**Kick-off: driverless battery rail transfer cart, 16 t**

A cable works moves reels and castings between two halls. Fork trucks can't carry the heaviest and block the aisle. We'll build 30 carts a year, to order.

**Load**
- 16 t, spread over the deck or as one block on 2 m x 1.5 m at its middle. The load's centre lies within 100 mm of the deck's.
- Castings stand on feet: 10 kN on 100 x 100 mm, anywhere on the deck.
- Clear flat deck of at least 4.1 x 1.75 m, no higher than 680 mm above the rail.

**Track and room**
- Level track, 1,435 mm gauge, 24 kg/m rail with a 51 mm head, flush with the floor. Flange grooves inside the rails are 45 wide and 30 deep.
- At least 40 mm clear over the floor.
- Overall no more than 5.2 x 2.3 m, with everything that sticks out.
- The hall crane lifts 6.3 t and must set the empty cart on its rails.

**Duty**
- At least 18 m/min loaded, reached within 5 s.
- 4 h of loaded running per charge; recharged overnight from a 230 V, 16 A socket.
- Dry hall, 5 to 40 °C, grinding dust.

**Safety and upkeep**
- People walk across the track. The cart must stop for them in either direction, within 0.3 m of a stop command at full speed. A stop must be in reach at each corner. Stop functions to PL d.
- Magnets flush in the floor mark stations and track ends.
- Pallet trucks pass alongside: the cart's sides must take a 1 kN knock at ankle height.
- A dead, loaded cart must be towable without unloading it.
- Routine greasing from beside the cart.

We are a plate and machining shop. Our lathe takes nothing over about 300 mm across, and we have no press tools.

## Design

## What one wheel has to carry

I allow 5.5 t for the cart, so 21.5 t rolls. Shared evenly, that is 53 kN a wheel. With the payload's centre 100 mm off both ways, the worst wheel takes 30% of 157 kN plus 13.5 kN of cart, or 61 kN. That sizes the running gear.

At 1.5% rolling resistance the loaded cart needs 3.2 kN to keep moving. Starting at 0.1 m/s² adds 2.2 kN, so a start takes 5.3 kN.

## Wheels under the girders

An overhung wheel beside a girder is easy to change, but with its nearest bearing 106 mm away the shaft would see 61 x 0.106 = 6.5 kN m. With a bearing on each side it sees half, so each wheel stands between two housings under a box girder. The webs stand almost directly over the housings, and the wheel rises through a slot between them.

The deck height follows: axle 175, housing 110, pad 40, girder sole 20, web 235 and deck 20 make 600 mm. Between the wheels the sole drops to 165 above the rail, which makes room for battery and wiring.

The girders are two 15 mm webs with 20 mm flanges in S235. With the block load off centre, one girder carries 89 kN over 2 m of its 2.8 m span: 40 kN m, or about 17 MPa. The weakest section is at the wheel slot. There the loaded 0.9 m overhang gives 10 kN m, which the webs alone carry at 37 MPa. Strength would allow thinner plate; I accept the mass for stiffness.

Five 200 x 120 x 10 hollow sections join the girders. Outriggers and bulkheads carry the deck's edges every 430 mm.

## Wheel units that come off whole

The tread is 350 mm and the flange 400, reaching 25 mm below the rail head. Flange faces 1,426 apart leave 9 mm of side play. On 45 mm of flat rail head, contact pressure is 0.418 x √(61,000 x 210,000 / (45 x 175)), about 530 MPa, which a quenched and tempered alloy steel tread stands.

The 42CrMo4 shaft has an 85 mm wheel seat. Taken as a 76 mm circle to allow for the keyway, it sees 3.3 kN m at 76 MPa, and about 100 MPa when a side thrust of 12 kN at the rail tips the wheel. In rotating bending the full seat then sees 71 MPa, of about 120 that a keyed press fit endures. Two 22216 spherical roller bearings take 31 kN each, or 41 and 21 kN with that thrust (12 x 175 / 213 = 10 kN more and less). With the thrust, the outer one's load counts as about 70 kN, against a catalogue rating of over 200 kN, and they forgive a flexing frame. The outer one locates the shaft; the inner one floats.

At 120 wheels and 240 housings a year, sand casting pays: alloy steel for wheels, ductile iron for housings. The wheel is too big for our lathe, so it is milled round and then ground. Shafts, spacers and caps are turned.

Each housing hangs on two M20 bolts. A key takes the side thrust, and a dowel sets the wheel square to the rail, also after a change. The pads are machined after welding so that all eight share one plane.

## One motor for two wheels

A motor at each driven wheel would need two brakes and two controllers kept in step. One 2.2 kW, 1,500 rpm motor drives both wheels of one axle through an 80:1 reducer. The wheels turn at 18.75 rpm, which is 20.6 m/min.

The motor's 14 N m gives about 1,000 N m at the axle after losses, or 5.7 kN at the rail. A start asks slightly more: the 5.3 kN, and 0.6 kN to spin up the rotor, which at 15 kg, 128 mm across and 80:1 counts as some 6 t at the rail. Twice the rated torque is there briefly.

A rigid axle would load the reducer whenever the frame flexed. Each side therefore has a 70 mm floating shaft with 60 mm seats between two gear couplings. If one wheel took all 2,000 N m, the shaft would see 68 MPa on a 53 mm circle, the seat less its keyway.

A spring-applied 32 N m brake sits on the motor's tail. It gives 14.6 kN at the rail. With rolling resistance, and with the rotor to be stopped too, that is 17.8 / 27.5 = 0.65 m/s², so the cart stops in about 90 mm after the brake bites. A T-handle in the right side releases it for towing, which takes at least 3.2 kN loaded, since gears and motor turn too.

## Four hours from the cells

Running takes 3.2 kN x 0.34 m/s = 1.1 kW at the rail, and about 1.55 kW from the cells with losses and controls. Twenty-four 2 V, 180 Ah lead-acid cells hold 8.6 kWh; 80% of that lasts 4.4 h. Their weight does no harm here. Two slots in the deck give the battery bay 118 cm² of vent at its top, as long as no load covers them. Under a load that vent is missed: hydrogen could gather there during charging, so before release vent tubes must also lead through the girders to the cart's sides; their bore has to be worked out. The on-board 25 A charger returns 144 Ah in about 6 h, plus the final stage.

## Seeing people and stopping

Each end has a laser scanner, a sounder beacon and two magnetic sensors, for stations and overtravel. Stop buttons sit near all four corners. A safety controller acts through two contactors in series, the motor controller's torque-off inputs and the brake. A scanner bars only travel toward its own end, so the cart can back away.

## Getting in without lifting the load's deck

Three 20 mm hatches lie over drive, battery and cabinet. Grease hoses from all eight bearings end at nipples in the side recesses, so greasing them needs no hatch. A skirt closes each recess up to 350 mm. The nipples sit in the 120 mm opening above it, nearly 40 mm behind its face, so that no pallet truck shears them off.

Motor cables run in the right-hand duct and the front sensor trunk in the left. The finished harness is drawn through, then slotted end plates with slit grommets close the ducts. No electric cable crosses a moving joint.

## Plate work and build order

Thirty carts a year justify no dies. Plates are laser cut, sections sawn, and the girder sole is stepped by four bends. Faces and threads that must line up are finished after welding.

Each girder is welded aside, then the frame on its upturned deck. Wheel units and drive go on while it lies so. The cart is then turned over in slings, battery and cabinet go in from above, and harness and hoses follow. The 6 mm panels hang on headed pins while their screws go in.

## Check against the brief

- **16 t, spread or block:** met by working; 37 MPa at the girder's weakest section, of the 235 at which its 15 mm S235 webs yield.
- **10 kN foot:** met on the hatches, at 117 MPa in the free end strip beside the lifting tap. To be tested beside the vents, where only 25 mm of deck lies between slot and hatch.
- **Deck:** met, 4.59 x 1.99 m at 600 mm.
- **Overall size:** met, 4.73 x 2.08 m over beacons and buttons, and 2.11 m with the brake's handle drawn.
- **Floor clearance, rails:** met, 50 mm; the flange clears the groove's floor by 5 mm and its far side by 11 mm. Missed outside the rails: the tread reaches up to 24 mm past the head, level with the floor, and must be cut back there before release.
- **Crane:** met on the estimate of 5.5 t; to be weighed.
- **Speed and start:** met by working, 20.6 m/min in 3.4 s.
- **4 h and overnight charge:** 4.4 h by working with new, warm cells. Cold or worn ones can lose more than that spare tenth, so larger cells have to be worked out before release; rolling resistance to be tested. Charging draws 7 A of the socket's 16 A; whether its final stage ends overnight is to be tested.
- **Stop in 0.3 m:** about 0.19 m with 0.3 s of reaction; to be tested on greasy rails.
- **Stopping for people:** a scanner at each end; its cover over the cart's full width is to be tested.
- **Stop at each corner:** fitted 115 mm from the ends; they sit only 360 mm up, below the 0.6 m of ISO 13850, so they must be raised, say on posts at the ends, and their reach tested.
- **PL d:** to be validated.
- **Magnets:** sensors fitted at both ends; reading to be tested.
- **1 kN knock:** met, about 51 MPa in the side rail at the ends. The same angle carries the skirt across each recess: 1 kN x 1.7 m / 4 = 0.43 kN m, or 62 MPa. Were the recesses open near the floor, a foot there could be run over, since the scanners look along the track, not into them.
- **Dust and heat:** bearings sealed and cabinet closed; to be tested at 40 °C.
- **Towing:** met by working. A load can cover the deck's M24 hoist threads, so each end beam has two M24 threads of its own for eye bolts, reached through 90 mm holes in its panel. Pulling against the closed brake takes 17.8 kN. If one thread takes it all, the plate between the girder's webs sees 17.8 x 0.209 / 4 = 0.93 kN m, or 79 MPa on a strip 200 mm wide, less the thread.
- **Greasing:** met for the wheel bearings, missed for the gear couplings, which are reached only through the drive's hatch. Before release, they must give way to steel disc couplings, which need no grease; torque and room have to be checked.

The changes due before release, here and below, are not in the model yet: it still has the gear couplings, wide treads, low stop buttons, 180 Ah cells and the 32 N m brake on its 2,500 N m reducer, and it lacks the vent tubes and scanner guards.

Weak spots still open:
- The brake's 32 x 80 = 2,560 N m slightly exceeds the reducer's 2,500 N m. It needs a weaker brake, with the stop worked out again, or a stronger reducer.
- A coupling key presses its hub at 160 MPa with the drive's peak of 2,000 N m shared, and twice that if one wheel takes it all, which is above the yield of plain C45, about 300 MPa. The new couplings' hubs need a second key or a clamping seat.
- The scanners stand 46 mm proud of the end panels, unguarded. Each must get a guard that leaves its scan plane free.

design.py (build123d, millimetres) builds the pieces and their assembly, and ends with product, the parts list, where each made piece names the folder of its shop programs. Its other words: bodies: what moves as one, the first standing still; joins: how the copies of a body hold; joints: a tree, each at 0 in the pose drawn; holds_by: the pair that keeps a setting, or hand, or load; couples: gears, screws, belts and cables; rolls: how it runs on the floor; cables: drawn only; order: each copy with the way it comes from, and how far; show: about six seconds of the product at work; along: threaded on before the wire is fixed; carries: the load of its use; yearly: how many are made in a year; spec: the ratings, loads, sizes and flows of such a product; drives: what moves each axis; tools: tool points with their payload. Part 1 of 5:

FILE: design.py
"""Heavy load rail transfer cart: 16 t, battery driven, on standard-gauge rails set flush in the floor."""

import math

from build123d import *


# ---- Outside
LENGTH, WIDTH, TOP, CLEARANCE = 4600, 2000, 600, 50
END_HOUSING, BAND_Z, SKIRT_Z = 1450, 470, 350  # the closed ends, and the edges of the band over each recess and of the skirt under it
RECESS = LENGTH / 2 - END_HOUSING
SKIN, PANEL_GAP, DECK_T = 6, 1, 20
FRAME_X, FRAME_Y, UNDER = WIDTH / 2 - SKIN, LENGTH / 2 - SKIN, TOP - DECK_T
SCREW_HIGH, SCREW_LOW, SCREW_PITCH, END_SCREWS = 530, 92, 620, (300, 930)  # flush panel screws
HANGER_D, HANGER_HEAD, HANGER_HEAD_T, HANGER_HOLE, SIDE_HANGER, END_HANGER = 12, 16, 4, 17, 1150, 450  # the panels hang on headed pins
STOP_Y, STOP_Z = LENGTH / 2 - 115, 360
GUARD_D, GUARD_H, GUARD_WALL, GUARD_FLOOR, GUARD_EDGE, GUARD_SCREW, GUARD_HOLE = 90, 32, 5, 3, 1.5, 33, 52
BUTTON_HOLE = 22.3  # IEC 60947-5-1 panel hole
BEACON_Z, BEACON_W, BEACON_H, BEACON_OUT, BEACON_SCREW, LAMP_D, LAMP_H = 360, 70, 80, 30, 22, 58, 58
SCANNER_Z, SCANNER_W, SCANNER_BASE, SCANNER_HOOD, SCANNER_SCREW = 145, 60, 50, 38, 22
DUCT_W, DUCT_H = 75, 150
DUCT_WALL, DUCT_END_T, DUCT_HOLE, DUCT_CABLE_X, DUCT_CABLE_DROP = 5, 2, 16, 903, 40
DUCT_END_SCREWS, DUCT_END_EDGE, DUCT_THROAT = [(945, 215), (945, 305)], 12, 12.5
REEL_D, REEL_H, REEL_FLANGE, REEL_WINDING, REEL_BORE = 850, 735, 40, 740, 127
REEL_SPOTS = [(150, -1420), (100, -280), (40, 760), (-140, 1820)]

# ---- Wheel units (distances along a shaft count outward from the wheel's middle)
GAUGE, SIDE_PLAY, WHEELBASE = 1435, 9, 2800  # standard gauge, 24 kg/m rail
WHEEL_D, RIM_W, RIM_ID, FLANGE_D, FLANGE_T, FLANGE_ANGLE, ROOT_R = 350, 100, 270, 400, 25, 12, 6
HUB_D, HUB_W, WEB_LOW, WEB_HIGH, DISH_ANGLE, DISH_R = 140, 110, -28, 4, 10, 12
AXLE_Z = WHEEL_D / 2
RAIL_TOP = (FLANGE_D - WHEEL_D) / 2
WHEEL_X = (GAUGE - SIDE_PLAY) / 2 - FLANGE_T + RIM_W / 2
SEAT_D, SEAT_PRESS, JOURNAL_PRESS, COUPLING_PRESS = 85, 0.06, 0.02, 0.04  # r6 at the wheel, m6 at the bearings, p6 at the couplings
COLLAR_D, COLLAR_W, LAND_D, BEARING_AT = 100, 10, 90, 90
BEARING_D, BEARING_OD, BEARING_W = 80, 140, 33  # ISO 15 bearing 22216
NUT_AT = BEARING_AT + BEARING_W
NUT_OD, NUT_W, NUT_PITCH, RELIEF_D, RELIEF_W, SHAFT_END = 105, 15, 2, 77, 4, 142  # KM 16, M80 x 2
TAB_T, TAB_OD, NUT_FACE, TAB_SLOT = 1.75, 112, 95, (10, 3.5, 36, 3.5)  # DIN 5406 tab washer MB 16, and its slot, sized like a keyway
TAB_SLOT_AT = NUT_AT + TAB_SLOT[2] / 2 - TAB_SLOT[0] / 2 - 1
JOURNAL_TO = NUT_AT + TAB_T - 0.5  # the journal centres the washer, and ends short of the nut
STUB_D, STUB_END, DRIVE_D, DRIVE_L = 70, 172, 60, 80
WHEEL_KEY, DRIVE_KEY = (22, 14, 90, 9), (18, 11, 70, 7)  # DIN 6885 A: width, height, length, depth in the shaft
MOTOR_KEY, BRAKE_KEY, KEY_ROOF = (8, 7, 40, 4), (8, 7, 20, 4), 0.4
HOUSING_AT, HOUSING_W, BOSS_D, CENTRE_H, FOOT_L, FOOT_T, FOOT_BOLT = 70, 65, 190, 110, 304, 30, 126
FOOT_W, CLAMP_HOLE, HOUSING_CLAMP, WHEEL_CLAMPS = 60, 8, (75, 90), (204, 6)  # castings are screwed to the mill's table by these holes
STOCK, CAST_DRAFT, CAST_R, NOTCH_R, LEAD_IN = 3, 1, 10, 10.5, 0.8
SEAL_OD, SEAL_W, SEAL_LIP, SEAL_LIP_D, SHOULDER_D, RING_T = 110, 12, 3, 98, 128, 2
CAP_T, CAP_H, CAP_BOSS, CAP_ROOM, CAP_DEEP, CAP_PCD, CAP_BOLTS, CAP_PLAY, NIPPLE_R = 14, 25, 136, 124, 12, 165, 6, 0.08, 56
END_FLOAT = 0.3  # so that a cap seats on its housing, and not on the bearing
SPIGOT = HOUSING_AT + HOUSING_W - NUT_AT - RING_T - END_FLOAT
CAP_SEAL_OD, CAP_SEAL_W, CAP_LIP, CAP_LIP_D = 90, 10, 2.5, 76
PAD_L, PAD_W, PAD_T = 330, 70, 40
FOOT_DOWEL, PAD_DOWEL_DEEP, DOWEL_DRILL, DOWEL_PLAY = 55, 22, 11.7, 0.02  # a dowel sets each housing along the track, and so the wheel square to the rail
GREASE_SPOTS, GREASE_HOSE_Y, ELBOW_Z, FITTING_L = [(915, 410), (955, 410)], 1205, 10, 22  # nipples in each bulkhead: inner bearing, outer bearing
CAP_TAP, PAD_TAP, EDGE_TAP = (10, 21, 25), (20, 28, 32), (6, 17, 20)  # thread, its depth, the drill's depth

# ---- Frame
PLATE, WEB_T, DIAPHRAGM_T, GIRDER_W, SOLE_W = 20, 15, 12, 224, 300
BELLY_Z, STEP_Z, RAMP_Y, RAMP_ANGLE, SOLE_R = 165, AXLE_Z + CENTRE_H + PAD_T, 900, 45, 40
GIRDER_Y, INNER_X, OUTER_X = FRAME_Y - PLATE, WHEEL_X - GIRDER_W / 2, WHEEL_X + GIRDER_W / 2
WHEEL_SLOT, SLOT_R, WHEEL_DIAPHRAGM = (340, 116), 20, 200
BAY, BEAM_W, BEAM_H, BEAM_WALL = 860, 120, 200, 10
BEAM_YS = [k * BAY for k in range(-2, 3)]
RIB_X, RIB_T, RIB_H = 210, 15, 120
EDGE_H, EDGE_W, EDGE_WALL = 100, 50, 8
OUTRIGGER_YS, OUTRIGGER_T, OUTRIGGER_H = [k * BAY / 2 for k in (-4, -3, -1, 0, 1, 3, 4)], 12, 150
HOIST_D, HOIST_Y = 24, 1660  # four M24 taps through deck and girder take 4 t swivel hoist rings, to lift the cart
TOW_Z, TOW_HOLE = 450, 90  # two M24 taps in each end beam take eye bolts, to tow it; the panel's holes clear their collars
RAIL, RAIL_WALL, RAIL_Z, END_BEAM_Z, LEG_W = 60, 8, 60, 310, 120
RAIL_L, END_RAIL_L, DUCT_L = GIRDER_Y - RECESS - PLATE, 2 * (FRAME_X - LEG_W), 2 * (RECESS + PLATE)
RAIL_Y = GIRDER_Y - RAIL_L / 2
BATTERY_Y, CABINET_Y, DRIVE_Y = BAY / 2, 3 * BAY / 2, -3 * BAY / 2
HATCH_YS = (BATTERY_Y, CABINET_Y, DRIVE_Y)
BATTERY_VENT, BATTERY_VENT_X = (300, 20), 585  # two slots give 118 cm2; IEC 62485-3 asks 48 for these cells
HATCH_L, HATCH_W, HATCH_GAP, HATCH_SCREW_X, HATCH_SCREW_Y, HATCH_EYE_X = 1100, 600, 2, 450, 279, 480
HATCH_RIB_L, HATCH_RIB_H, HATCH_RIB_XS = 500, 40, (-360, -120, 120, 360)
LEDGE_W, LEDGE_Y, BEARER_W, BEARER_Y = 90, 305, 60, 120

# ---- Drive (distances along y count from the axle)
STAGES = [(200, 50), (160, 40), (150, 30)]  # pitch diameters of wheel and pinion, from the output back: 80 to 1
THIRD_Y, SECOND_Y, MOTOR_Y = (sum(sum(stage) / 2 for stage in STAGES[:k]) for k in (1, 2, 3))
CASE_W, CASE_WALL, CASE_R, CASE_END, CASE_TOP, CASE_FOOT, OUTPUT_SHOULDER = 180, 15, 120, 425, 135, 20, 110
BED_W, BED_T, BED_FROM, BED_TO, HANGER_X = 300, 25, -145, 210, 70
BED_BOLTS = [(x, y) for x in (-120, 120) for y in (-115, 165)]
BED_DOWELS, DOWEL_D, DOWEL_L, DOWEL_PRESS = [(120, -60), (-120, 110)], 12, 40, 0.03
COUPLING_D, COUPLING_T, COUPLING_PCD, COUPLING_BOLTS, COUPLING_GAP = 176, 15, 148, 4, 2
COUPLING_L = DRIVE_L + COUPLING_GAP
RIGID_HUB = 90
JOINT_IN, JOINT_OUT = OUTPUT_SHOULDER + COUPLING_L, WHEEL_X - STUB_END - COUPLING_L
FLOATING_L = JOINT_OUT - JOINT_IN - 2 * COUPLING_GAP
MOTOR_L, MOTOR_D, MOTOR_FLANGE, MOTOR_FLANGE_T, MOTOR_PCD, MOTOR_SPIGOT = 300, 176, 200, 14, 230, 130
MOTOR_SHAFT, MOTOR_TAIL, MOTOR_BOX_END, MOTOR_GLAND, MOTOR_GLAND_Z = 28, 25, 200, 17.5, 123
BRAKE_OD, BRAKE_L, BRAKE_PCD, BRAKE_HOLE, BRAKE_SLEEVE, BRAKE_HUB, BRAKE_HUB_L = 148, 63.9, 132, 6.4, 11, 42, 25
BRAKE_FLANGE, BRAKE_DISC, BRAKE_PLATE, BRAKE_GAP, BRAKE_LEAD_Z = 9, 10, 8, 0.3, 38
LEVER_Z, LEVER_L, LEVER_SWING, YOKE_R, YOKE_T, YOKE_W, YOKE_PIN = 45, 140, 10, 79, 4, 16, 8  # the brake's hand release
PULL_D, PULL_STEM, PULL_DEEP, PULL_COLLAR = 16, 8, 40, 8  # its handle in the right side panel
PULL_TRAVEL = round(LEVER_L * math.sin(math.radians(LEVER_SWING)))
SHEET, ENCODER_D, ENCODER_H, ENCODER_BORE, ENCODER_SCREW, TETHER_T = 4, 58, 36, 14, 35, 2

# ---- Battery
CELL_L, CELL_W, CELL_H, CELL_COLUMNS, CELL_ROWS, POST_H = 158, 90, 290, 6, 4, 20
POST_X = (CELL_L - CELL_W) / 2  # so that one link fits along and across the rows
TRAY_L, TRAY_W, TRAY_H, TRAY_T, TRAY_BOLT, TRAY_END_T = 1070, 378, 270, 4, 515, 12
CELL_PLAY = 2  # at the ends of the rows, and under the bars that keep the cells down
TRAY_END_X, TRAY_END_H, TRAY_Z = CELL_COLUMNS * CELL_L / 2 + CELL_PLAY, CELL_H + CELL_PLAY, BELLY_Z + 2 * PLATE
DRAIN_D, DRAIN_GRID = 20, (CELL_L, 2 * CELL_W, CELL_COLUMNS - 1, 2)  # where four cells meet
KEEPER_SCREW = TRAY_END_X + TRAY_END_T / 2
KEEPER_L, KEEPER_W, KEEPER_T, KEEPER_R, LINK_W, LINK_T = 1000, 24, 12, 3, 24, 3
COVER_L, COVER_W, COVER_T, COVER_R, COVER_XS = 950, 370, 3, 10, (-390, 0, 390)
FUSE_AT, FUSE_BASE, FUSE_CASE, FUSE_HOLES = (-160, 160), (40, 130), (36, 98, 40), [(0, -58), (0, 58)]  # on the tray's end
CONNECTOR_AT, CONNECTOR, CONNECTOR_SCREW, POLE_X, POLE_Z = (70, 125), (56, 70, 40), 20, 12.5, 25  # the battery's socket, beside the fuse
EYE_W, EYE_FOOT, EYE_Z, EYE_HOLE = 52, 200, 325, 28  # lifting eyes stand out from the tray's ends, above the cells

# ---- Cabinet (its devices are placed from the middle of the mounting plate)
CABINET_L, CABINET_W, CABINET_H, CABINET_T, CABINET_LIP, LID_DROP, LID_GAP = 900, 500, 135, 1.5, 28, 15, 4
LID_SCREW, MOUNT_X, MOUNT_H, STANDOFF_AT, STANDOFF_H = (465, 200), 415, 30, (365, 215), 10
CABINET_Z, CORNER_GAP = STEP_Z + 2 * PLATE + MOUNT_H, 0.2
GASKET_T, GASKET_GAP, GASKET_IN, LID_SPACER = 3, 2, 10, (10, 5.3)  # spacers keep the lid's gap, in which the foam is squeezed by a third
MOUNTING_L, MOUNTING_W, MOUNTING_T, GLAND_Z, GLAND_HOLE = 770, 460, 5, 75, 20.2
POWER_GLANDS = {"M1": -205, "M2": -170, "minus": -135, "brake": -60, "branches": 95, "mains": 130, "plus": 170, "screen": 205}
SIGNAL_GLANDS = (-110, 110, 190)
STUD_Z = GLAND_Z - STANDOFF_H - MOUNTING_T
EAR_T, DIN_L, DIN_H, DIN_SCREW, MODULE_X, TERMINAL_X = 4, 400, 7.5, 185, -170, -310
DEVICES = {  # middle, and screw holes about it
    "Motor controller": ((250, -150), [(x, y) for x in (-87, 87) for y in (-65, 65)]),
    "Main contactor": ((300, POWER_GLANDS["plus"]), [(-53, 0), (53, 0)]),
    "Second contactor": ((300, 45), [(-53, 0), (53, 0)]),
    "Branch terminals": ((218, 80), [(0, -28), (0, 28)]),
    "Charger": ((60, 160), [(x, y) for x in (-128, 128) for y in (-50, 50)]),
    "Converter": ((40, -170), [(-88, 0), (88, 0)]),
}
MODULES = {"PLC": -135, "Safety controller": -30, "Radio receiver": 55, "Network switch": 110, "Circuit protector": 150}
BOARD_AT, BOARD_L, BOARD_W, BOARD_T, BOARD_HOLE_X, BOARD_HOLE_Y, BOARD_STANDOFF_H = (20, -20), 170, 80, 1.6, 80, 35, 12
BOARD_CHANNELS = {"contactor 1": -36, "contactor 2": -6, "brake": 24, "beacons": 54}
BOARD_PLUGS = {"supply": (-62, -32), "safety supply": (-62, 32), "inputs": (56, -32), **{load: (x, 32) for load, x in BOARD_CHANNELS.items()},
               **{f"{load} feed": (x, -32) for load, x in BOARD_CHANNELS.items() if load != "beacons"}}

# ---- Devices at the ends and on the right side
BOX_Z, BOX_L, BOX_H, BOX_T, BOX_SCREW, PORT_X, PORT_Z, PLUG_L = 500, 230, 70, 25, 105, 40, 15, 40
SENSOR_XS, SENSOR_Y, SENSOR_L, SENSOR_HOLE = (380, 520), 36, 65, 18.5
SCANNER_PLATE, SCANNER_PLATE_Z, SCANNER_SLOT_X, SCANNER_SLOT_Z = (90, 170), 76, 28, 98
CONTROL_Y, CONTROL_Z, CONTROL_L, CONTROL_H, CONTROL_WINDOW, CONTROL_SCREW = 1815, 405, 600, 150, (564, 118), (200, 67)  # clear of track and scanners
RESET_X, ISOLATOR_X, SCREEN_X, FUSES_X, BREAKER_X, INLET_X, ISOLATOR_STUD = -245, -157, -30, 90, 170, 255, 18
FLAP_CUT, FLAP_SCREW = (58, 86), 51  # the housings of the fuses and of the mains breaker
SCREEN_CUT, SCREEN_SCREW, INLET_CUT, INLET_SCREW, ISOLATOR_CUT, ISOLATOR_SCREW = (119, 93), (65, 52), 41, 22, 58, 27
ANTENNA_AT, ANTENNA_HOLE, ANTENNA_DEEP = (520, 250), 12.5, 14
EARTH_PLATE, EARTH_CONTROL, EARTH_RAIL = (250, 218), (216, -48), (CONTROL_Y + INLET_X, 100)  # M4 earth screws
LANES = (520, 555, 590)  # cables run under the cross beams at these distances from the middle
POWER_CLIP, LEAD_CLIP = (12, 15, 6.25, 288), (8, 14, 5, 280)  # P-clips: cable, reach to the screw, straight and arc of the liner
CLIP_W, CLIP_T, CLIP_LINER, CLIP_LEGS = 15, 1, 1.8, 2.2
# where cables pass under the girders: to the stop buttons, into the ducts, and to the control plate
STOP_CABLE_Y, RESET_CABLE_Y, SCREEN_CABLE_Y = STOP_Y - 5, STOP_Y - 60, CONTROL_Y + SCREEN_X
CROSSINGS = [CABINET_Y + POWER_GLANDS[name] for name in ("M1", "M2", "minus")]
CONTROL_CROSSINGS = [CONTROL_Y + x for x in (ISOLATOR_X - ISOLATOR_STUD, ISOLATOR_X + ISOLATOR_STUD, FUSES_X, BREAKER_X)]

PITCH = {3: 0.5, 4: 0.7, 5: 0.8, 6: 1, 8: 1.25, 10: 1.5, 12: 1.75, 16: 2, 20: 2.5, 24: 3}  # ISO 261 coarse
CLEAR = {3: 3.2, 4: 4.5, 5: 5.5, 6: 6.6, 8: 9, 10: 11, 16: 17.5, 20: 22}  # ISO 273
SINK = {6: 13.5, 10: 22.5}  # ISO 10642 heads
UP, DOWN = (Align.CENTER, Align.CENTER, Align.MIN), (Align.CENTER, Align.CENTER, Align.MAX)


# ---------------------------------------------------------------- hole patterns and shared features
def tan(angle):
    return math.tan(math.radians(angle))


def corners(x, y):
    return [(sx * x, sy * y) for sx in (-1, 1) for sy in (-1, 1)]


def pair(x, y=0):
    return [(-x, y), (x, y)]


def ring(diameter, count, start=0):
    angles = [math.radians(start + k * 360 / count) for k in range(count)]
    return [(diameter / 2 * math.cos(a), diameter / 2 * math.sin(a)) for a in angles]


def shifted(spots, by):
    return [(x + by[0], y + by[1]) for x, y in spots]


def clip_height(size):
    """From the face that a P-clip is screwed to, to the middle of its cable."""
    return size[0] / 2 + CLIP_LINER + CLIP_T


DUCT_X, DUCT_Z, CROSSING_Z = OUTER_X + DUCT_W / 2, BELLY_Z + PLATE + DUCT_H / 2, STEP_Z - clip_height(POWER_CLIP)
DUCT_HOLES = [(DUCT_CABLE_X - DUCT_X, CROSSING_Z - k * DUCT_CABLE_DROP - DUCT_Z) for k in range(len(CROSSINGS))]
BEAM_TAPS = [spot for lane in LANES for spot in pair(lane - POWER_CLIP[1])]
SOLE_TAPS = [spot for y in ([y - LEAD_CLIP[1] for y in (STOP_CABLE_Y, RESET_CABLE_Y, SCREEN_CABLE_Y, GREASE_HOSE_Y)] + [CROSSINGS[2] + LEAD_CLIP[1]]
                            + [y + POWER_CLIP[1] for y in CROSSINGS[:2] + CONTROL_CROSSINGS]) for spot in pair(y)]
BEARER_CLIP_TAPS, HOIST_TAPS, TOW_TAPS = pair(LANES[1] - POWER_CLIP[1]), corners(WHEEL_X, HOIST_Y), pair(WHEEL_X, TOW_Z)
HANGER_SEAT = SCREW_HIGH + (HANGER_HOLE - HANGER_D) / 2  # a hanger's neck lies on the bottom of its hole
RAIL_EARTHS = pair(EARTH_RAIL[0] - RAIL_Y, EARTH_RAIL[1] - RAIL_Z)
PULL_AT = (MOTOR_Y - WHEELBASE / 2 + LEVER_L, AXLE_Z)
RAIL_SCREWS = [-SCREW_PITCH, 0, SCREW_PITCH]
EDGE_SCREWS = [s * (RAIL_Y + k * SCREW_PITCH) for s in (-1, 1) for k in (-2, -1, 0, 1)]
EDGE_HANGERS = pair(SIDE_HANGER, UNDER - EDGE_H / 2 - HANGER_SEAT)
SIDE_PANEL_SCREWS = [(y, SCREW_HIGH) for y in EDGE_SCREWS] + [(s * RAIL_Y + y, SCREW_LOW) for s in (-1, 0, 1) for y in RAIL_SCREWS]
END_PANEL_SCREWS = [spot for x in END_SCREWS for z in (SCREW_HIGH, SCREW_LOW) for spot in pair(x, z)]
GUARD_SCREWS = [spot for stop in pair(STOP_Y, STOP_Z) for spot in shifted(pair(GUARD_SCREW), stop)]
END_BEAM_TAPS = [(x, z) for x, z in END_PANEL_SCREWS if z > END_BEAM_Z or abs(x) > FRAME_X - LEG_W]
END_RAIL_TAPS = pair(END_SCREWS[0], SCREW_LOW - RAIL_Z) + pair(SCANNER_SLOT_X, SCANNER_SLOT_Z - RAIL_Z)
HATCH_SCREWS = [(k * HATCH_SCREW_X, s * HATCH_SCREW_Y) for s in (-1, 1) for k in (-1, 0, 1)]
LEDGE_TAPS = [(k * HATCH_SCREW_X, HATCH_SCREW_Y - LEDGE_Y) for k in (-1, 0, 1)]
CONTROL_SCREWS = shifted(corners(*CONTROL_SCREW), (CONTROL_Y, CONTROL_Z))
CONTROL_TAPS = (shifted(corners(*SCREEN_SCREW), (SCREEN_X, 0)) + shifted(corners(INLET_SCREW, INLET_SCREW)[::3], (INLET_X, 0))
                + shifted(corners(ISOLATOR_SCREW, ISOLATOR_SCREW)[::3], (ISOLATOR_X, 0))
                + [(x, s * FLAP_SCREW) for x in (FUSES_X, BREAKER_X) for s in (-1, 1)])
COVER_SCREWS, FUSE_SCREWS = [(x, s * CELL_W) for s in (-1, 1) for x in COVER_XS], shifted(FUSE_HOLES, FUSE_AT)
CONNECTOR_SCREWS = shifted(pair(CONNECTOR_SCREW), CONNECTOR_AT)
DEVICE_SCREWS = [spot for middle, holes in DEVICES.values() for spot in shifted(holes, middle)]
DIN_SCREWS = [(x, s * DIN_SCREW) for x in (MODULE_X, TERMINAL_X) for s in (-1, 1)]
BOARD_SCREWS = shifted(corners(BOARD_HOLE_X, BOARD_HOLE_Y), BOARD_AT)
SCANNER_SCREWS = pair(SCANNER_SCREW, SCANNER_Z + SCANNER_BASE / 2)


def blind_tap(d, thread, depth):
    """A tapped blind hole that goes down from z = 0 and ends in the drill's point."""
    core = (d - PITCH[d]) / 2
    with BuildPart() as hole:
        with BuildSketch(Plane.XZ):
            Polygon((0, 0), (0, -depth - core * tan(31)), (core, -depth), (core, -thread), (d / 2, -thread), (d / 2, 0), align=None)
        revolve(axis=Axis.Z)
    return hole.part


def blind_ream(d, depth):
    """A reamed blind hole that goes down from z = 0, with the drill's point under it."""
    core, drilled = DOWEL_DRILL / 2, depth + 1
    with BuildPart() as hole:
        with BuildSketch(Plane.XZ):
            Polygon((0, 0), (0, -drilled - core * tan(31)), (core, -drilled), (core, -depth), (d / 2, -depth), (d / 2, 0), align=None)
        revolve(axis=Axis.Z)
    return hole.part


def keyway(key, shaft_d, middle):
    """A closed keyway on the +y side of a shaft that lies along z."""
    width, height, length, depth = key
    with BuildPart() as slot:
        with BuildSketch(key_plane(key, shaft_d, middle)):
            SlotOverall(length, width)
        extrude(amount=height)
    return slot.part


def key_plane(key, shaft_d, middle):
    return Plane((0, shaft_d / 2 - key[3], middle), x_dir=(0, 0, 1), z_dir=(0, 1, 0))


def hub_roof(key, bore):
    """From the axis to the roof of a hub's keyway."""
    return bore / 2 - key[3] + key[1] + KEY_ROOF


def outline(points):
    """A closed sketch through (x, y) corners; a third number rounds that corner."""
    with BuildSketch() as sketch:
        with BuildLine():
            Polyline(*[p[:2] for p in points], close=True)
        make_face()
        for x, y, radius in (p for p in points if len(p) == 3):
            fillet(sketch.vertices().sort_by_distance((x, y, 0))[0], radius)
    return sketch.sketch


def mirrored(half):
    """Corners of an outline that is symmetric about x = 0, from those of its +x half."""
    return half + [(-p[0], *p[1:]) for p in reversed(half)]


def turned(points):
    """A solid of revolution about z through (radius, z) corners."""
    with BuildPart() as solid:
        revolve(Plane.XZ * outline(points), axis=Axis.Z)
    return solid.part


def hollow_section(length, width, height, wall):
    """EN 10219 rectangular hollow section along x."""
    with BuildPart() as tube:
        with BuildSketch(Plane.YZ):
            RectangleRounded(width, height, 2 * wall)
            RectangleRounded(width - 2 * wall, height - 2 * wall, wall, mode=Mode.SUBTRACT)
        extrude(amount=length / 2, both=True)
    return tube.part


def angle_bar(length):
    """The skirts' angle along x, its heel on the axis."""
    with BuildPart() as bar:
        with BuildSketch(Plane.YZ):
            Polygon((0, 0), (RAIL, 0), (RAIL, RAIL_WALL), (RAIL_WALL, RAIL_WALL), (RAIL_WALL, RAIL), (0, RAIL), align=None)
        extrude(amount=length / 2, both=True)
    return bar.part


def trough(width, height, thickness):
    """The section of a sheet with both edges bent up, on a radius of one thickness."""
    w, t = width / 2, thickness
    return outline(mirrored([(w, 0, 2 * t), (w, height), (w - t, height), (w - t, t, t)]))


# ---------------------------------------------------------------- welded frame
def make_deck():
    with BuildPart() as deck:
        with BuildSketch():
            Rectangle(2 * FRAME_X, 2 * FRAME_Y)
            with Locations([(0, y) for y in HATCH_YS]):
                RectangleRounded(HATCH_L, HATCH_W, 20, mode=Mode.SUBTRACT)  # service openings
            with Locations(pair(BATTERY_VENT_X, BATTERY_Y)):
                SlotOverall(*BATTERY_VENT, rotation=90, mode=Mode.SUBTRACT)  # let the battery's gas out at the top of its bay
            with Locations(HOIST_TAPS):
                Circle(HOIST_D / 2, mode=Mode.SUBTRACT)  # plugged in use
        extrude(amount=DECK_T)
    return deck.part


def sole_line(lift):
    """Half the girder's stepped underside, from the middle outward, raised by lift."""
    back = lift * tan(RAMP_ANGLE / 2)
    run = (STEP_Z - BELLY_Z) / tan(RAMP_ANGLE)
    return [(RAMP_Y - back, BELLY_Z + lift, SOLE_R + PLATE - lift), (RAMP_Y + run - back, STEP_Z + lift, SOLE_R + lift), (GIRDER_Y, STEP_Z + lift)]


def make_girder_web():
    with BuildPart() as web:
        extrude(outline(mirrored(sole_line(PLATE) + [(GIRDER_Y, UNDER)])), amount=WEB_T, dir=(0, 0, 1))
    return web.part


def make_girder_top():
    with BuildPart() as top:
        Box(2 * GIRDER_Y, GIRDER_W - 2 * WEB_T, PLATE, align=UP)
        with Locations(pair(HOIST_Y)):
            Cylinder(HOIST_D / 2, PLATE, align=UP, mode=Mode.SUBTRACT)  # tapped in line with the deck
    return top.part


def make_girder_sole():
    with BuildPart() as sole:
        extrude(Plane.XZ * outline(mirrored(sole_line(0) + sole_line(PLATE)[::-1])), amount=SOLE_W / 2, both=True)
        with BuildSketch(Plane.XY.offset(STEP_Z)):
            with Locations(pair(WHEELBASE / 2)):
                RectangleRounded(*WHEEL_SLOT, SLOT_R)  # the wheel stands up between the webs
            with Locations(SOLE_TAPS):
                Circle(3)  # M6 for cable clips
        extrude(amount=PLATE, mode=Mode.SUBTRACT)
    return sole.part


def diaphragm(height):
    with BuildPart() as plate:
        with BuildSketch():
            Rectangle(GIRDER_W - 2 * WEB_T, height, align=(Align.CENTER, Align.MAX))
            with Locations((0, -height / 2)):
                Circle(20, mode=Mode.SUBTRACT)  # vents the box
        extrude(amount=DIAPHRAGM_T)
    return plate.part


def make_tall_diaphragm():
    return diaphragm(UNDER - BELLY_Z - 2 * PLATE)


def make_short_diaphragm():
    return diaphragm(UNDER - STEP_Z - 2 * PLATE)


def make_bearing_pad():
    tap, seat = blind_tap(*PAD_TAP), blind_ream(DOWEL_D - DOWEL_PRESS, PAD_DOWEL_DEEP)
    with BuildPart() as pad:
        Box(PAD_L, PAD_W, PAD_T, align=DOWN)
        with BuildSketch():
            SlotOverall(DRIVE_KEY[2], DRIVE_KEY[0])  # for the shear key
        extrude(amount=-DRIVE_KEY[3], mode=Mode.SUBTRACT)
        with Locations(pair(FOOT_BOLT)):
            add(tap, mode=Mode.SUBTRACT)
        with Locations((FOOT_DOWEL, 0)):
            add(seat, mode=Mode.SUBTRACT)
    return pad.part


def make_cross_beam():
    tube = hollow_section(2 * INNER_X, BEAM_W, BEAM_H, BEAM_WALL)
    with BuildPart() as beam:
        add(tube)
        with Locations([(x, y, -BEAM_H / 2) for x, y in BEAM_TAPS]):
            Cylinder(3, BEAM_WALL, align=UP, mode=Mode.SUBTRACT)  # M6 for cable clips; they also vent the tube
    return beam.part


def make_end_beam():
    leg = FRAME_X - LEG_W
    with BuildPart() as beam:
        extrude(outline(mirrored([(leg, END_BEAM_Z, 20), (leg, RAIL_Z), (FRAME_X, RAIL_Z), (FRAME_X, UNDER)])), amount=PLATE, dir=(0, 0, 1))
        with BuildSketch():
            with Locations((0, BEACON_Z)):
                Circle(15)  # the beacon's cable
            with Locations(END_BEAM_TAPS):
                Circle(3)
            with Locations(pair(END_HANGER, HANGER_SEAT)):
                Circle(HANGER_HOLE / 2)
            with Locations(TOW_TAPS):
                Circle(HOIST_D / 2)  # plugged in use
            with Locations(pair(BOX_SCREW, BOX_Z)):
                Circle(2.5)
        extrude(amount=PLATE, mode=Mode.SUBTRACT)
    return beam.part


def rib(length):
    snipe = 25  # clears the cross beam's corner and its weld
    with BuildPart() as plate:
        extrude(outline(mirrored([(length / 2, -RIB_H), (length / 2, -snipe), (length / 2 - snipe, 0)])), amount=RIB_T, dir=(0, 0, 1))
    return plate.part


def make_middle_rib():
    return rib(BAY - BEAM_W)


def make_end_rib():
    return rib(GIRDER_Y - 2 * BAY - BEAM_W / 2)


def make_drive_hanger():
    near, far = (WHEELBASE / 2 - 2 * BAY + BEAM_W / 2, WHEELBASE / 2 - BAY - BEAM_W / 2)
    bed, low, top = AXLE_Z + CASE_TOP + BED_T, UNDER - BEAM_H + 30, UNDER - PLATE  # the hatch's ledges lie on it
    with BuildPart() as hanger:
        extrude(outline([(BED_FROM + 15, bed), (BED_TO - 15, bed), (far, low), (far, top), (near, top), (near, low)]), amount=PLATE, dir=(0, 0, 1))
    return hanger.part


def make_drive_bed():
    with BuildPart() as bed:
        with BuildSketch():
            with Locations((0, (BED_FROM + BED_TO) / 2)):
                RectangleRounded(BED_W, BED_TO - BED_FROM, 15)
            with Locations(BED_BOLTS):
                Circle(8, mode=Mode.SUBTRACT)
            with Locations(BED_DOWELS):
                Circle((DOWEL_D - DOWEL_PRESS) / 2, mode=Mode.SUBTRACT)
        extrude(amount=BED_T)
    return bed.part


def tongue():
    """Corners of the end of a cross plate that reaches into the edge channel, from below."""
    toe, back, play = FRAME_X - EDGE_W - 1, FRAME_X - EDGE_WALL, 0.5
    low, high = UNDER - EDGE_H + EDGE_WALL + play, UNDER - EDGE_WALL - play
    return [(toe, UNDER - EDGE_H - play), (toe, low), (back, low, 8), (back, high, 8), (toe, high), (toe, UNDER), (OUTER_X, UNDER)]


def make_outrigger():
    with BuildPart() as plate:
        extrude(outline([(OUTER_X, UNDER - OUTRIGGER_H), *tongue()]), amount=OUTRIGGER_T, dir=(0, 0, 1))
    return plate.part


def make_bulkhead():
    duct, duct_top, sole = OUTER_X + DUCT_W + 0.5, BELLY_Z + PLATE + DUCT_H + 0.5, WHEEL_X + SOLE_W / 2 + 1
    notch = [(OUTER_X, duct_top), (duct, duct_top, 10), (duct, BELLY_Z + PLATE - 0.5, 10), (sole, BELLY_Z + PLATE - 0.5), (sole, BELLY_Z), (OUTER_X, BELLY_Z)]
    with BuildPart() as plate:
        extrude(outline([*notch, (OUTER_X, RAIL_Z), (FRAME_X, RAIL_Z), (FRAME_X, tongue()[0][1]), *tongue()]), amount=PLATE, dir=(0, 0, 1))
        with BuildSketch():
            with Locations(GREASE_SPOTS):
                Circle(5)  # M10 x 1: the nipple on the recess's side, its hose behind
            with Locations(DUCT_END_SCREWS):
                Circle(2.5)
        extrude(amount=PLATE, mode=Mode.SUBTRACT)
    return plate.part


def make_edge_channel():
    with BuildPart() as channel:
        with BuildSketch(Plane.YZ):
            Rectangle(EDGE_H, EDGE_W, align=(Align.CENTER, Align.MIN))
            with Locations((0, EDGE_WALL)):
                Rectangle(EDGE_H - 2 * EDGE_WALL, EDGE_W, align=(Align.CENTER, Align.MIN), mode=Mode.SUBTRACT)
        extrude(amount=GIRDER_Y, both=True)
        with Locations([(y, 0) for y in EDGE_SCREWS]):
            Cylinder(3, EDGE_WALL, align=UP, mode=Mode.SUBTRACT)
        with Locations(EDGE_HANGERS):
            Cylinder(HANGER_HOLE / 2, EDGE_WALL, align=UP, mode=Mode.SUBTRACT)
    return channel.part


def make_side_rail():
    bar = angle_bar(RAIL_L)
    with BuildPart() as rail:
        add(bar)
        with BuildSketch(Plane.XZ):
            with Locations([(x, SCREW_LOW - RAIL_Z) for x in RAIL_SCREWS]):
                Circle(3)
            with Locations(RAIL_EARTHS):
                Circle(2)
        extrude(amount=-RAIL_WALL, mode=Mode.SUBTRACT)
    return rail.part


def make_recess_rail():
    """Carries the skirt across a recess, from bulkhead to bulkhead."""
    bar = angle_bar(2 * RECESS)
    with BuildPart() as rail:
        add(bar)
        with BuildSketch(Plane.XZ):
            with Locations([(x, SCREW_LOW - RAIL_Z) for x in RAIL_SCREWS]):
                Circle(3)
        extrude(amount=-RAIL_WALL, mode=Mode.SUBTRACT)
    return rail.part


def make_end_rail():
    bar = angle_bar(END_RAIL_L)
    with BuildPart() as rail:
        add(bar)
        with BuildSketch(Plane.XZ):
            with Locations(END_RAIL_TAPS):
                Circle(3)
        extrude(amount=-RAIL_WALL, mode=Mode.SUBTRACT)
        with Locations([(x, SENSOR_Y) for x in SENSOR_XS]):
            Cylinder(SENSOR_HOLE / 2, RAIL_WALL, align=UP, mode=Mode.SUBTRACT)
    return rail.part


def make_cable_duct():
    return hollow_section(DUCT_L, DUCT_W, DUCT_H, DUCT_WALL)


def make_duct_end():
    """The finished harness is drawn through the open duct; then this plate slides over its cables and is screwed to the bulkhead."""
    near, screws = 2 - DUCT_W / 2, shifted(DUCT_END_SCREWS, (-DUCT_X, -DUCT_Z))
    far = screws[0][0] + DUCT_END_EDGE
    with BuildPart() as plate:
        with BuildSketch():
            with Locations((near, 0)):
                RectangleRounded(far - near, DUCT_H - 4, 8, align=(Align.MIN, Align.CENTER))
            with Locations(DUCT_HOLES):
                Circle(DUCT_HOLE / 2, mode=Mode.SUBTRACT)
                Rectangle(DUCT_W, DUCT_THROAT, align=(Align.MAX, Align.CENTER), mode=Mode.SUBTRACT)
            with Locations(screws):
                Circle(CLEAR[5] / 2, mode=Mode.SUBTRACT)
        extrude(amount=DUCT_END_T)
    return plate.part


def make_hatch_ledge():
    with BuildPart() as ledge:
        with BuildSketch():
            Rectangle(2 * INNER_X, LEDGE_W)
            with Locations(LEDGE_TAPS):
                Circle(5, mode=Mode.SUBTRACT)
        extrude(amount=PLATE)
    return ledge.part


def make_bearer():
    with BuildPart() as bearer:
        with BuildSketch():
            Rectangle(2 * INNER_X, BEARER_W)
            with Locations(pair(MOUNT_X) + pair(TRAY_BOLT)):
                Circle(4, mode=Mode.SUBTRACT)  # M8 for the cabinet's mounts, or for the battery tray
            with Locations(BEARER_CLIP_TAPS):
                Circle(3, mode=Mode.SUBTRACT)
        extrude(amount=PLATE)
    return bearer.part


# ---------------------------------------------------------------- hatches and panels
def make_hatch():
    with BuildPart() as hatch:
        with BuildSketch():
            RectangleRounded(HATCH_L - 2 * HATCH_GAP, HATCH_W - 2 * HATCH_GAP, 20 - HATCH_GAP)
            with Locations(pair(HATCH_EYE_X)):
                Circle(6, mode=Mode.SUBTRACT)  # M12 for lifting eyes, plugged in use
        extrude(amount=DECK_T)
        with Locations([(x, y, DECK_T) for x, y in HATCH_SCREWS]):
            CounterSinkHole(CLEAR[10] / 2, SINK[10] / 2, counter_sink_angle=90)
    return hatch.part


def make_hatch_rib():
    with BuildPart() as plate:
        extrude(outline(mirrored([(HATCH_RIB_L / 2 - HATCH_RIB_H, -HATCH_RIB_H), (HATCH_RIB_L / 2, -10), (HATCH_RIB_L / 2, 0)])), amount=PLATE, dir=(0, 0, 1))
    return plate.part


def side_panel(controls):
    end = FRAME_Y - PANEL_GAP
    with BuildPart() as panel:
        extrude(outline(mirrored([(end, CLEARANCE), (end, TOP)])), amount=SKIN, dir=(0, 0, 1))
        with BuildSketch():
            with Locations((0, (SKIRT_Z + BAND_Z) / 2)):
                RectangleRounded(2 * RECESS, BAND_Z - SKIRT_Z, 5)  # the grease gun goes in here
            with Locations(pair(STOP_Y, STOP_Z)):
                Circle(GUARD_HOLE / 2)
            with Locations(GUARD_SCREWS):
                Circle(2)
            with Locations(pair(SIDE_HANGER, SCREW_HIGH)):
                Circle(HANGER_D / 2)
            if controls:
                with Locations((CONTROL_Y, CONTROL_Z)):
                    RectangleRounded(*CONTROL_WINDOW, 6)
                with Locations(CONTROL_SCREWS):
                    Circle(2.5)
                with Locations(PULL_AT):
                    Circle(PULL_D / 2 + 0.25)
        extrude(amount=SKIN, mode=Mode.SUBTRACT)
        with Locations([(y, z, SKIN) for y, z in SIDE_PANEL_SCREWS]):
            CounterSinkHole(CLEAR[6] / 2, SINK[6] / 2, counter_sink_angle=90)
    return panel.part


def make_side_panel():
    return side_panel(controls=False)


def make_control_side_panel():
    return side_panel(controls=True)


HANGER_L = SKIN + PLATE + 1  # to its head
HANGER_END = HANGER_L + HANGER_HEAD_T
HANGER_OUTSIDE = [(HANGER_D / 2 - 0.5, 0), (HANGER_D / 2, 0.5), (HANGER_D / 2, HANGER_L), (HANGER_HEAD / 2, HANGER_L), (HANGER_HEAD / 2, HANGER_END - 2),
                  (HANGER_HEAD / 2 - 2, HANGER_END)]


def make_panel_hanger():
    """Plug welded into a panel and ground flush; its head drops behind the frame."""
    return turned([(0, 0), *HANGER_OUTSIDE, (0, HANGER_END)])


def end_panel(antenna):
    with BuildPart() as panel:
        with BuildSketch():
            with Locations((0, CLEARANCE)):
                RectangleRounded(WIDTH, TOP - CLEARANCE, 2, align=(Align.CENTER, Align.MIN))
            with Locations((0, SCANNER_Z - 3)):
                RectangleRounded(SCANNER_W + 6, SCANNER_BASE + SCANNER_HOOD + 6, 3, align=(Align.CENTER, Align.MIN), mode=Mode.SUBTRACT)
            with Locations((0, BEACON_Z)):
                Circle(8, mode=Mode.SUBTRACT)
            with Locations(pair(BEACON_SCREW, BEACON_Z)):
                Circle(2, mode=Mode.SUBTRACT)
            with Locations(TOW_TAPS):
                Circle(TOW_HOLE / 2, mode=Mode.SUBTRACT)
            with Locations(pair(END_HANGER, SCREW_HIGH)):
                Circle(HANGER_D / 2, mode=Mode.SUBTRACT)
            if antenna:
                with Locations(ANTENNA_AT):
                    Circle(ANTENNA_HOLE / 2, mode=Mode.SUBTRACT)
        extrude(amount=SKIN)
        with Locations([(x, z, SKIN) for x, z in END_PANEL_SCREWS]):
            CounterSinkHole(CLEAR[6] / 2, SINK[6] / 2, counter_sink_angle=90)
    return panel.part


def make_front_panel():
    return end_panel(antenna=False)


def make_rear_panel():
    return end_panel(antenna=True)


def make_control_plate():
    with BuildPart() as plate:
        with BuildSketch():
            RectangleRounded(CONTROL_L, CONTROL_H, 8)
            with Locations(corners(*CONTROL_SCREW)):
                Circle(CLEAR[5] / 2, mode=Mode.SUBTRACT)
            with Locations((SCREEN_X, 0)):
                RectangleRounded(*SCREEN_CUT, 2, mode=Mode.SUBTRACT)
            with Locations((RESET_X, 0)):
                Circle(BUTTON_HOLE / 2, mode=Mode.SUBTRACT)
                Rectangle(3.2, 13, align=(Align.CENTER, Align.MIN), mode=Mode.SUBTRACT)  # notch against turning
            with Locations((INLET_X, 0)):
                Circle(INLET_CUT / 2, mode=Mode.SUBTRACT)
            with Locations((ISOLATOR_X, 0)):
                Circle(ISOLATOR_CUT / 2, mode=Mode.SUBTRACT)
            with Locations((FUSES_X, 0), (BREAKER_X, 0)):
                RectangleRounded(*FLAP_CUT, 2, mode=Mode.SUBTRACT)
            with Locations(CONTROL_TAPS + [EARTH_CONTROL]):
                Circle(2, mode=Mode.SUBTRACT)
        extrude(amount=SHEET)
    return plate.part


def make_stop_guard():
    with BuildPart() as guard:
        Cylinder(GUARD_D / 2, GUARD_H, align=UP)
        with Locations((0, 0, GUARD_FLOOR)):
            Cylinder(GUARD_D / 2 - GUARD_WALL, GUARD_H, align=UP, mode=Mode.SUBTRACT)
        chamfer(guard.edges().group_by(Axis.Z)[-1], GUARD_EDGE)
        Cylinder(BUTTON_HOLE / 2, GUARD_FLOOR, align=UP, mode=Mode.SUBTRACT)
        with Locations(pair(GUARD_SCREW)):
            Cylinder(CLEAR[4] / 2, GUARD_FLOOR, align=UP, mode=Mode.SUBTRACT)
    return guard.part


def make_scanner_plate():
    with BuildPart() as plate:
        with BuildSketch():
            with Locations((0, SCANNER_PLATE_Z)):
                RectangleRounded(*SCANNER_PLATE, 6, align=(Align.CENTER, Align.MIN))
            with Locations(pair(SCANNER_SLOT_X, SCANNER_SLOT_Z)):
                SlotCenterToCenter(6, CLEAR[6], rotation=90, mode=Mode.SUBTRACT)  # levels the scan plane
            with Locations(SCANNER_SCREWS):
                Circle(CLEAR[4] / 2, mode=Mode.SUBTRACT)
            with Locations((0, SCANNER_Z + SCANNER_BASE / 2)):
                Circle(11, mode=Mode.SUBTRACT)
        extrude(amount=SHEET)
    return plate.part


# ---------------------------------------------------------------- wheel units
def wheel_tread():
    """Corners of flange and tread, from the wheel's back to its front."""
    root = FLANGE_T - RIM_W / 2
    tip = root - (FLANGE_D - WHEEL_D) / 2 * tan(FLANGE_ANGLE)
    return [(FLANGE_D / 2 - 2, -RIM_W / 2), (FLANGE_D / 2, 2 - RIM_W / 2), (FLANGE_D / 2, tip, ROOT_R), (WHEEL_D / 2, root, ROOT_R),
            (WHEEL_D / 2, RIM_W / 2 - 3), (WHEEL_D / 2 - 3, RIM_W / 2)]


def wheel_dish(side, stock=0):
    """Corners of the cast hollow on one side of the web, from the rim to the hub."""
    web, lean = WEB_HIGH if side > 0 else WEB_LOW, tan(DISH_ANGLE)
    rim, hub = side * RIM_W / 2, side * HUB_W / 2
    return [(RIM_ID / 2 + stock * lean, rim + side * stock), (RIM_ID / 2 - abs(rim - web) * lean, web, DISH_R),
            (HUB_D / 2 + abs(hub - web) * lean, web, DISH_R), (HUB_D / 2 - stock * lean, hub + side * stock)]


def make_wheel():
    """Single-flanged crane wheel with a dished web."""
    r, h = SEAT_D / 2, HUB_W / 2
    blank = turned([*wheel_tread(), *wheel_dish(1), (r + 1, h), (r, h - 1), (r, 1 - h), (r + 1, -h), *wheel_dish(-1)[::-1]])
    with BuildPart() as wheel:
        add(blank)
        Box(hub_roof(WHEEL_KEY, SEAT_D), WHEEL_KEY[0], HUB_W, align=(Align.MIN, Align.CENTER, Align.CENTER), mode=Mode.SUBTRACT)
        with Locations(ring(*WHEEL_CLAMPS, 30)):
            Cylinder(CLAMP_HOLE / 2, HUB_W, mode=Mode.SUBTRACT)
    return wheel.part


def journal_end():
    """Corners from a bearing's seat to the end of its lock nut's thread."""
    seat, thread, relief = (BEARING_D + JOURNAL_PRESS) / 2, BEARING_D / 2, JOURNAL_TO
    return [(seat, relief - 0.5), (seat - 0.5, relief), (RELIEF_D / 2, relief), (RELIEF_D / 2, relief + RELIEF_W), (thread, relief + RELIEF_W),
            (thread, SHAFT_END - 1.5), (thread - 1.5, SHAFT_END)]


def shaft_outer():
    """Corners of a wheel shaft from its collar outward."""
    seat, h = (SEAT_D + SEAT_PRESS) / 2, HUB_W / 2
    return [(COLLAR_D / 2, -h - 1), (COLLAR_D / 2 - 1, -h), (seat, -h), (seat, h - 4), (seat - 1, h - 1), ((BEARING_D + JOURNAL_PRESS) / 2, h - 1),
            *journal_end()]


def drive_end(shoulder):
    """Corners of a coupling's seat, from its shoulder to the shaft's end."""
    r = (DRIVE_D + COUPLING_PRESS) / 2
    return [(STUB_D / 2, shoulder - 2), (STUB_D / 2 - 1, shoulder), (r, shoulder), (r, shoulder + DRIVE_L - 1), (r - 1, shoulder + DRIVE_L)]


def shaft_inner(driven):
    """Corners of a wheel shaft from its collar inward, counted positive."""
    collar = HUB_W / 2 + COLLAR_W
    points = [(COLLAR_D / 2, collar - 1), (COLLAR_D / 2 - 1, collar), (LAND_D / 2, collar), (LAND_D / 2, BEARING_AT - 2), (LAND_D / 2 - 0.7, BEARING_AT),
              ((BEARING_D + JOURNAL_PRESS) / 2, BEARING_AT), *journal_end()]
    return points + ([(STUB_D / 2, SHAFT_END), *drive_end(STUB_END)] if driven else [])


def wheel_shaft(driven):
    inner = [(r, -z) for r, z in reversed(shaft_inner(driven))]
    blank = turned([(0, inner[0][1]), *inner, *shaft_outer(), (0, SHAFT_END)])
    slots = [keyway(WHEEL_KEY, SEAT_D, 0)] + [keyway(DRIVE_KEY, DRIVE_D, -STUB_END - DRIVE_L / 2)] * driven
    slots += [keyway(TAB_SLOT, BEARING_D, side * TAB_SLOT_AT) for side in (-1, 1)]
    with BuildPart() as shaft:
        add(blank)
        add(slots, mode=Mode.SUBTRACT)
    return shaft.part


def make_driven_shaft():
    return wheel_shaft(driven=True)


def make_idle_shaft():
    return wheel_shaft(driven=False)


def make_floating_shaft():
    half = drive_end(FLOATING_L / 2 - DRIVE_L)
    blank = turned([(0, -FLOATING_L / 2), *[(r, -z) for r, z in reversed(half)], *half, (0, FLOATING_L / 2)])
    slots = [keyway(DRIVE_KEY, DRIVE_D, side * (FLOATING_L - DRIVE_L) / 2) for side in (-1, 1)]
    with BuildPart() as shaft:
        add(blank)
        add(slots, mode=Mode.SUBTRACT)
    return shaft.part


SPACER_L, SPACER_BORE = BEARING_AT - HUB_W / 2, BEARING_D + 0.1
SPACER_OUTSIDE = [(COLLAR_D / 2, 0), (COLLAR_D / 2, COLLAR_W - 1), (COLLAR_D / 2 - 1, COLLAR_W), (LAND_D / 2, COLLAR_W), (LAND_D / 2, SPACER_L - 2),
                  (LAND_D / 2 - 0.7, SPACER_L)]


def make_spacer():
    r = SPACER_BORE / 2
    return turned([(r + 0.5, 0), *SPACER_OUTSIDE, (r + 0.5, SPACER_L), (r, SPACER_L - 0.5), (r, 0.5)])


def housing_casting(height):
    """The housing as cast, with stock on both faces of its foot; the parting is the face toward the wheel."""
    r, under, top = BOSS_D / 2 + 1.5, CENTRE_H - FOOT_T - STOCK, CENTRE_H + STOCK + FOOT_W * tan(CAST_DRAFT)
    with BuildPart() as casting:
        with BuildSketch() as plan:
            with BuildLine():
                Polyline(mirrored([(r, 0), (r, under), (FOOT_L / 2, under), (FOOT_L / 2, top)]))
                ThreePointArc((-r, 0), (0, -r), (r, 0))
            make_face()
            fillet([v for v in plan.vertices() if abs(v.Y - under) < 0.1 and abs(v.X) < r + 1], CAST_R)
        extrude(amount=FOOT_W, taper=CAST_DRAFT, dir=(0, 0, 1))
        with BuildSketch(Plane.XY.offset(FOOT_W)):
            Circle(BOSS_D / 2 - 2)  # the cap's seat
        extrude(amount=height - FOOT_W, taper=CAST_DRAFT)
        fillet([edge for edge in casting.edges().filter_by(GeomType.CIRCLE) if abs(edge.radius - BOSS_D / 2 + 2) < 0.01], 2)
    return casting.part


SHOULDER_Z = BEARING_AT - RING_T - HOUSING_AT
HOUSING_BORES = [(SEAL_LIP_D, 0), (SEAL_OD, SEAL_LIP), (SHOULDER_D, SEAL_LIP + SEAL_W + 1), (BEARING_OD, SHOULDER_Z)]  # diameter, floor
NOTCH_X, SHEAR_SLOT = BOSS_D / 2 + 2, (DRIVE_KEY[2] + 10, DRIVE_KEY[0], DRIVE_KEY[1] - DRIVE_KEY[3] + KEY_ROOF)
FOOT_DOWEL_DEEP = DOWEL_L - PAD_DOWEL_DEEP + 1

def make_bearing_housing():
    casting, tap, dowel_hole = housing_casting(HOUSING_W), blind_tap(*CAP_TAP), blind_ream(DOWEL_D + DOWEL_PLAY, FOOT_DOWEL_DEEP)
    seat = CENTRE_H - FOOT_T
    with BuildPart() as housing:
        add(casting)
        split(bisect_by=Plane.XZ.offset(-CENTRE_H))
        with BuildSketch():
            with Locations(pair(NOTCH_X + 50, seat - 30)):
                RectangleRounded(100, 60, NOTCH_R)  # milled seats for the bolts
        extrude(amount=HOUSING_W, mode=Mode.SUBTRACT)
        for diameter, floor in HOUSING_BORES:
            with Locations((0, 0, floor)):
                Cylinder(diameter / 2, HOUSING_W, align=UP, mode=Mode.SUBTRACT)
        for diameter, mouth in ((BEARING_OD, HOUSING_W), (SEAL_OD, HOUSING_BORES[2][1])):
            with Locations((0, 0, mouth)):
                Cone(diameter / 2 - LEAD_IN, diameter / 2 + LEAD_IN, 2 * LEAD_IN, align=DOWN, mode=Mode.SUBTRACT)
        with Locations([(x, y, HOUSING_W) for x, y in ring(CAP_PCD, CAP_BOLTS)]):
            add(tap, mode=Mode.SUBTRACT)
        with Locations(pair(*HOUSING_CLAMP)):
            Cylinder(CLAMP_HOLE / 2, FOOT_W, align=UP, mode=Mode.SUBTRACT)
        foot = Plane((0, CENTRE_H, FOOT_W / 2), x_dir=(1, 0, 0), z_dir=(0, 1, 0))
        with BuildSketch(foot):
            with Locations(pair(FOOT_BOLT)):
                Circle(CLEAR[20] / 2)
        extrude(amount=-FOOT_T, mode=Mode.SUBTRACT)
        with BuildSketch(foot):
            SlotOverall(*SHEAR_SLOT[:2])
        extrude(amount=-SHEAR_SLOT[2], mode=Mode.SUBTRACT)
        with Locations(foot), Locations((FOOT_DOWEL, 0)):
            add(dowel_hole, mode=Mode.SUBTRACT)
    return housing.part


SPIGOT_R = (BEARING_OD - CAP_PLAY) / 2
CAP_SPIGOT_SIDE = [(SPIGOT_R - 1, -SPIGOT), (SPIGOT_R, 1 - SPIGOT), (SPIGOT_R, 0), (BOSS_D / 2 - 0.5, 0), (BOSS_D / 2, 0.5)]
CAP_BOSS_SIDE = [(BOSS_D / 2, CAP_T - 1), (BOSS_D / 2 - 1, CAP_T), (CAP_BOSS / 2, CAP_T), (CAP_BOSS / 2, CAP_H - 2), (CAP_BOSS / 2 - 2, CAP_H)]


def cap_inside(bored):
    """Corners of a cap's hollow, from its mouth inward."""
    room = [(CAP_ROOM / 2 + 0.5, -SPIGOT), (CAP_ROOM / 2, 0.5 - SPIGOT), (CAP_ROOM / 2, CAP_DEEP)]
    r, lip = CAP_SEAL_OD / 2, CAP_H - CAP_LIP
    return room + ([(r + 0.4, CAP_DEEP), (r, CAP_DEEP + 1), (r, lip), (CAP_LIP_D / 2, lip), (CAP_LIP_D / 2, CAP_H)] if bored else [(0, CAP_DEEP), (0, CAP_H)])


def cap(bored):
    blank = turned([*CAP_SPIGOT_SIDE, *CAP_BOSS_SIDE, *cap_inside(bored)[::-1]])
    with BuildPart() as cover:
        add(blank)
        with Locations(ring(CAP_PCD, CAP_BOLTS)):
            Cylinder(CLEAR[10] / 2, CAP_T, align=UP, mode=Mode.SUBTRACT)
        with Locations((0, NIPPLE_R, CAP_DEEP)):
            Cylinder(5, CAP_H, align=UP, mode=Mode.SUBTRACT)  # M10 x 1 for the grease hose's elbow
    return cover.part


def make_blind_cap():
    return cap(bored=False)


def make_bored_cap():
    return cap(bored=True)


def make_locating_ring():
    with BuildPart() as shim:
        with BuildSketch():
            Circle(BEARING_OD / 2 - 0.25)
            Circle(SHOULDER_D / 2, mode=Mode.SUBTRACT)
        extrude(amount=RING_T)
    return shim.part


def make_encoder_plate():
    with BuildPart() as plate:
        with BuildSketch():
            Circle(BRAKE_OD / 2)
            Circle(ENCODER_BORE, mode=Mode.SUBTRACT)
            with Locations(ring(BRAKE_PCD, 3, 90)):
                Circle(CLEAR[6] / 2, mode=Mode.SUBTRACT)
            with Locations(pair(ENCODER_SCREW)):
                Circle(2, mode=Mode.SUBTRACT)
        extrude(amount=SHEET)
    return plate.part


# ---------------------------------------------------------------- battery tray and cabinet
def make_battery_tray():
    with BuildPart() as tray:
        extrude(Plane.YZ * trough(TRAY_W, TRAY_H, TRAY_T), amount=TRAY_L / 2, both=True)
        with Locations(corners(TRAY_BOLT, BEARER_Y)):
            Cylinder(CLEAR[8] / 2, TRAY_T, align=UP, mode=Mode.SUBTRACT)
        with GridLocations(*DRAIN_GRID):
            Cylinder(DRAIN_D / 2, TRAY_T, align=UP, mode=Mode.SUBTRACT)
    return tray.part


def make_tray_end():
    w, tap = TRAY_W / 2 - TRAY_T, blind_tap(*EDGE_TAP)
    with BuildPart() as end:
        extrude(outline(mirrored([(w, 0, 6), (w, TRAY_END_H, 6)])), amount=TRAY_END_T, dir=(0, 0, 1))
        with Locations(FUSE_SCREWS + CONNECTOR_SCREWS):
            Cylinder(2.5, TRAY_END_T, align=UP, mode=Mode.SUBTRACT)
        with Locations([Location((x, TRAY_END_H, TRAY_END_T / 2), (-90, 0, 0)) for x in (-CELL_W, CELL_W)]):
            add(tap, mode=Mode.SUBTRACT)
    return end.part


def make_tray_eye():
    """Stands square on the tray's end, so that a hook or shackle has free room on both sides."""
    r = EYE_W / 2
    with BuildPart() as eye:
        extrude(outline([(0, EYE_FOOT), (10, EYE_FOOT), (EYE_W, EYE_Z - EYE_W, 20), (EYE_W, EYE_Z + r, r - 1), (0, EYE_Z + r, r - 1)]), amount=TRAY_END_T,
                dir=(0, 0, 1))
        with Locations((r, EYE_Z)):
            Cylinder(EYE_HOLE / 2, TRAY_END_T, align=UP, mode=Mode.SUBTRACT)
    return eye.part


def make_cell_keeper():
    with BuildPart() as bar:
        with BuildSketch():
            RectangleRounded(KEEPER_L, KEEPER_W, KEEPER_R)
            with Locations(pair(KEEPER_SCREW)):
                Circle(CLEAR[6] / 2, mode=Mode.SUBTRACT)
            with Locations([(x, 0) for x in COVER_XS]):
                Circle(3, mode=Mode.SUBTRACT)
        extrude(amount=KEEPER_T)
    return bar.part


def make_battery_cover():
    """Keeps tools and swarf off the bare links."""
    with BuildPart() as cover:
        with BuildSketch():
            RectangleRounded(COVER_L, COVER_W, COVER_R)
            with Locations(COVER_SCREWS):
                Circle(CLEAR[6] / 2, mode=Mode.SUBTRACT)
        extrude(amount=COVER_T)
    return cover.part


def make_cell_link():
    with BuildPart() as link:
        with BuildSketch():
            SlotCenterToCenter(CELL_W, LINK_W)
            with Locations(pair(CELL_W / 2)):
                Circle(CLEAR[8] / 2, mode=Mode.SUBTRACT)
        extrude(amount=LINK_T)
    return link.part


STANDOFF_HOLE, CLINCH_HOLE, SMALL_STANDOFF_HOLE = 7.1, 6.4, 4.2  # the shanks of the self-clinching parts
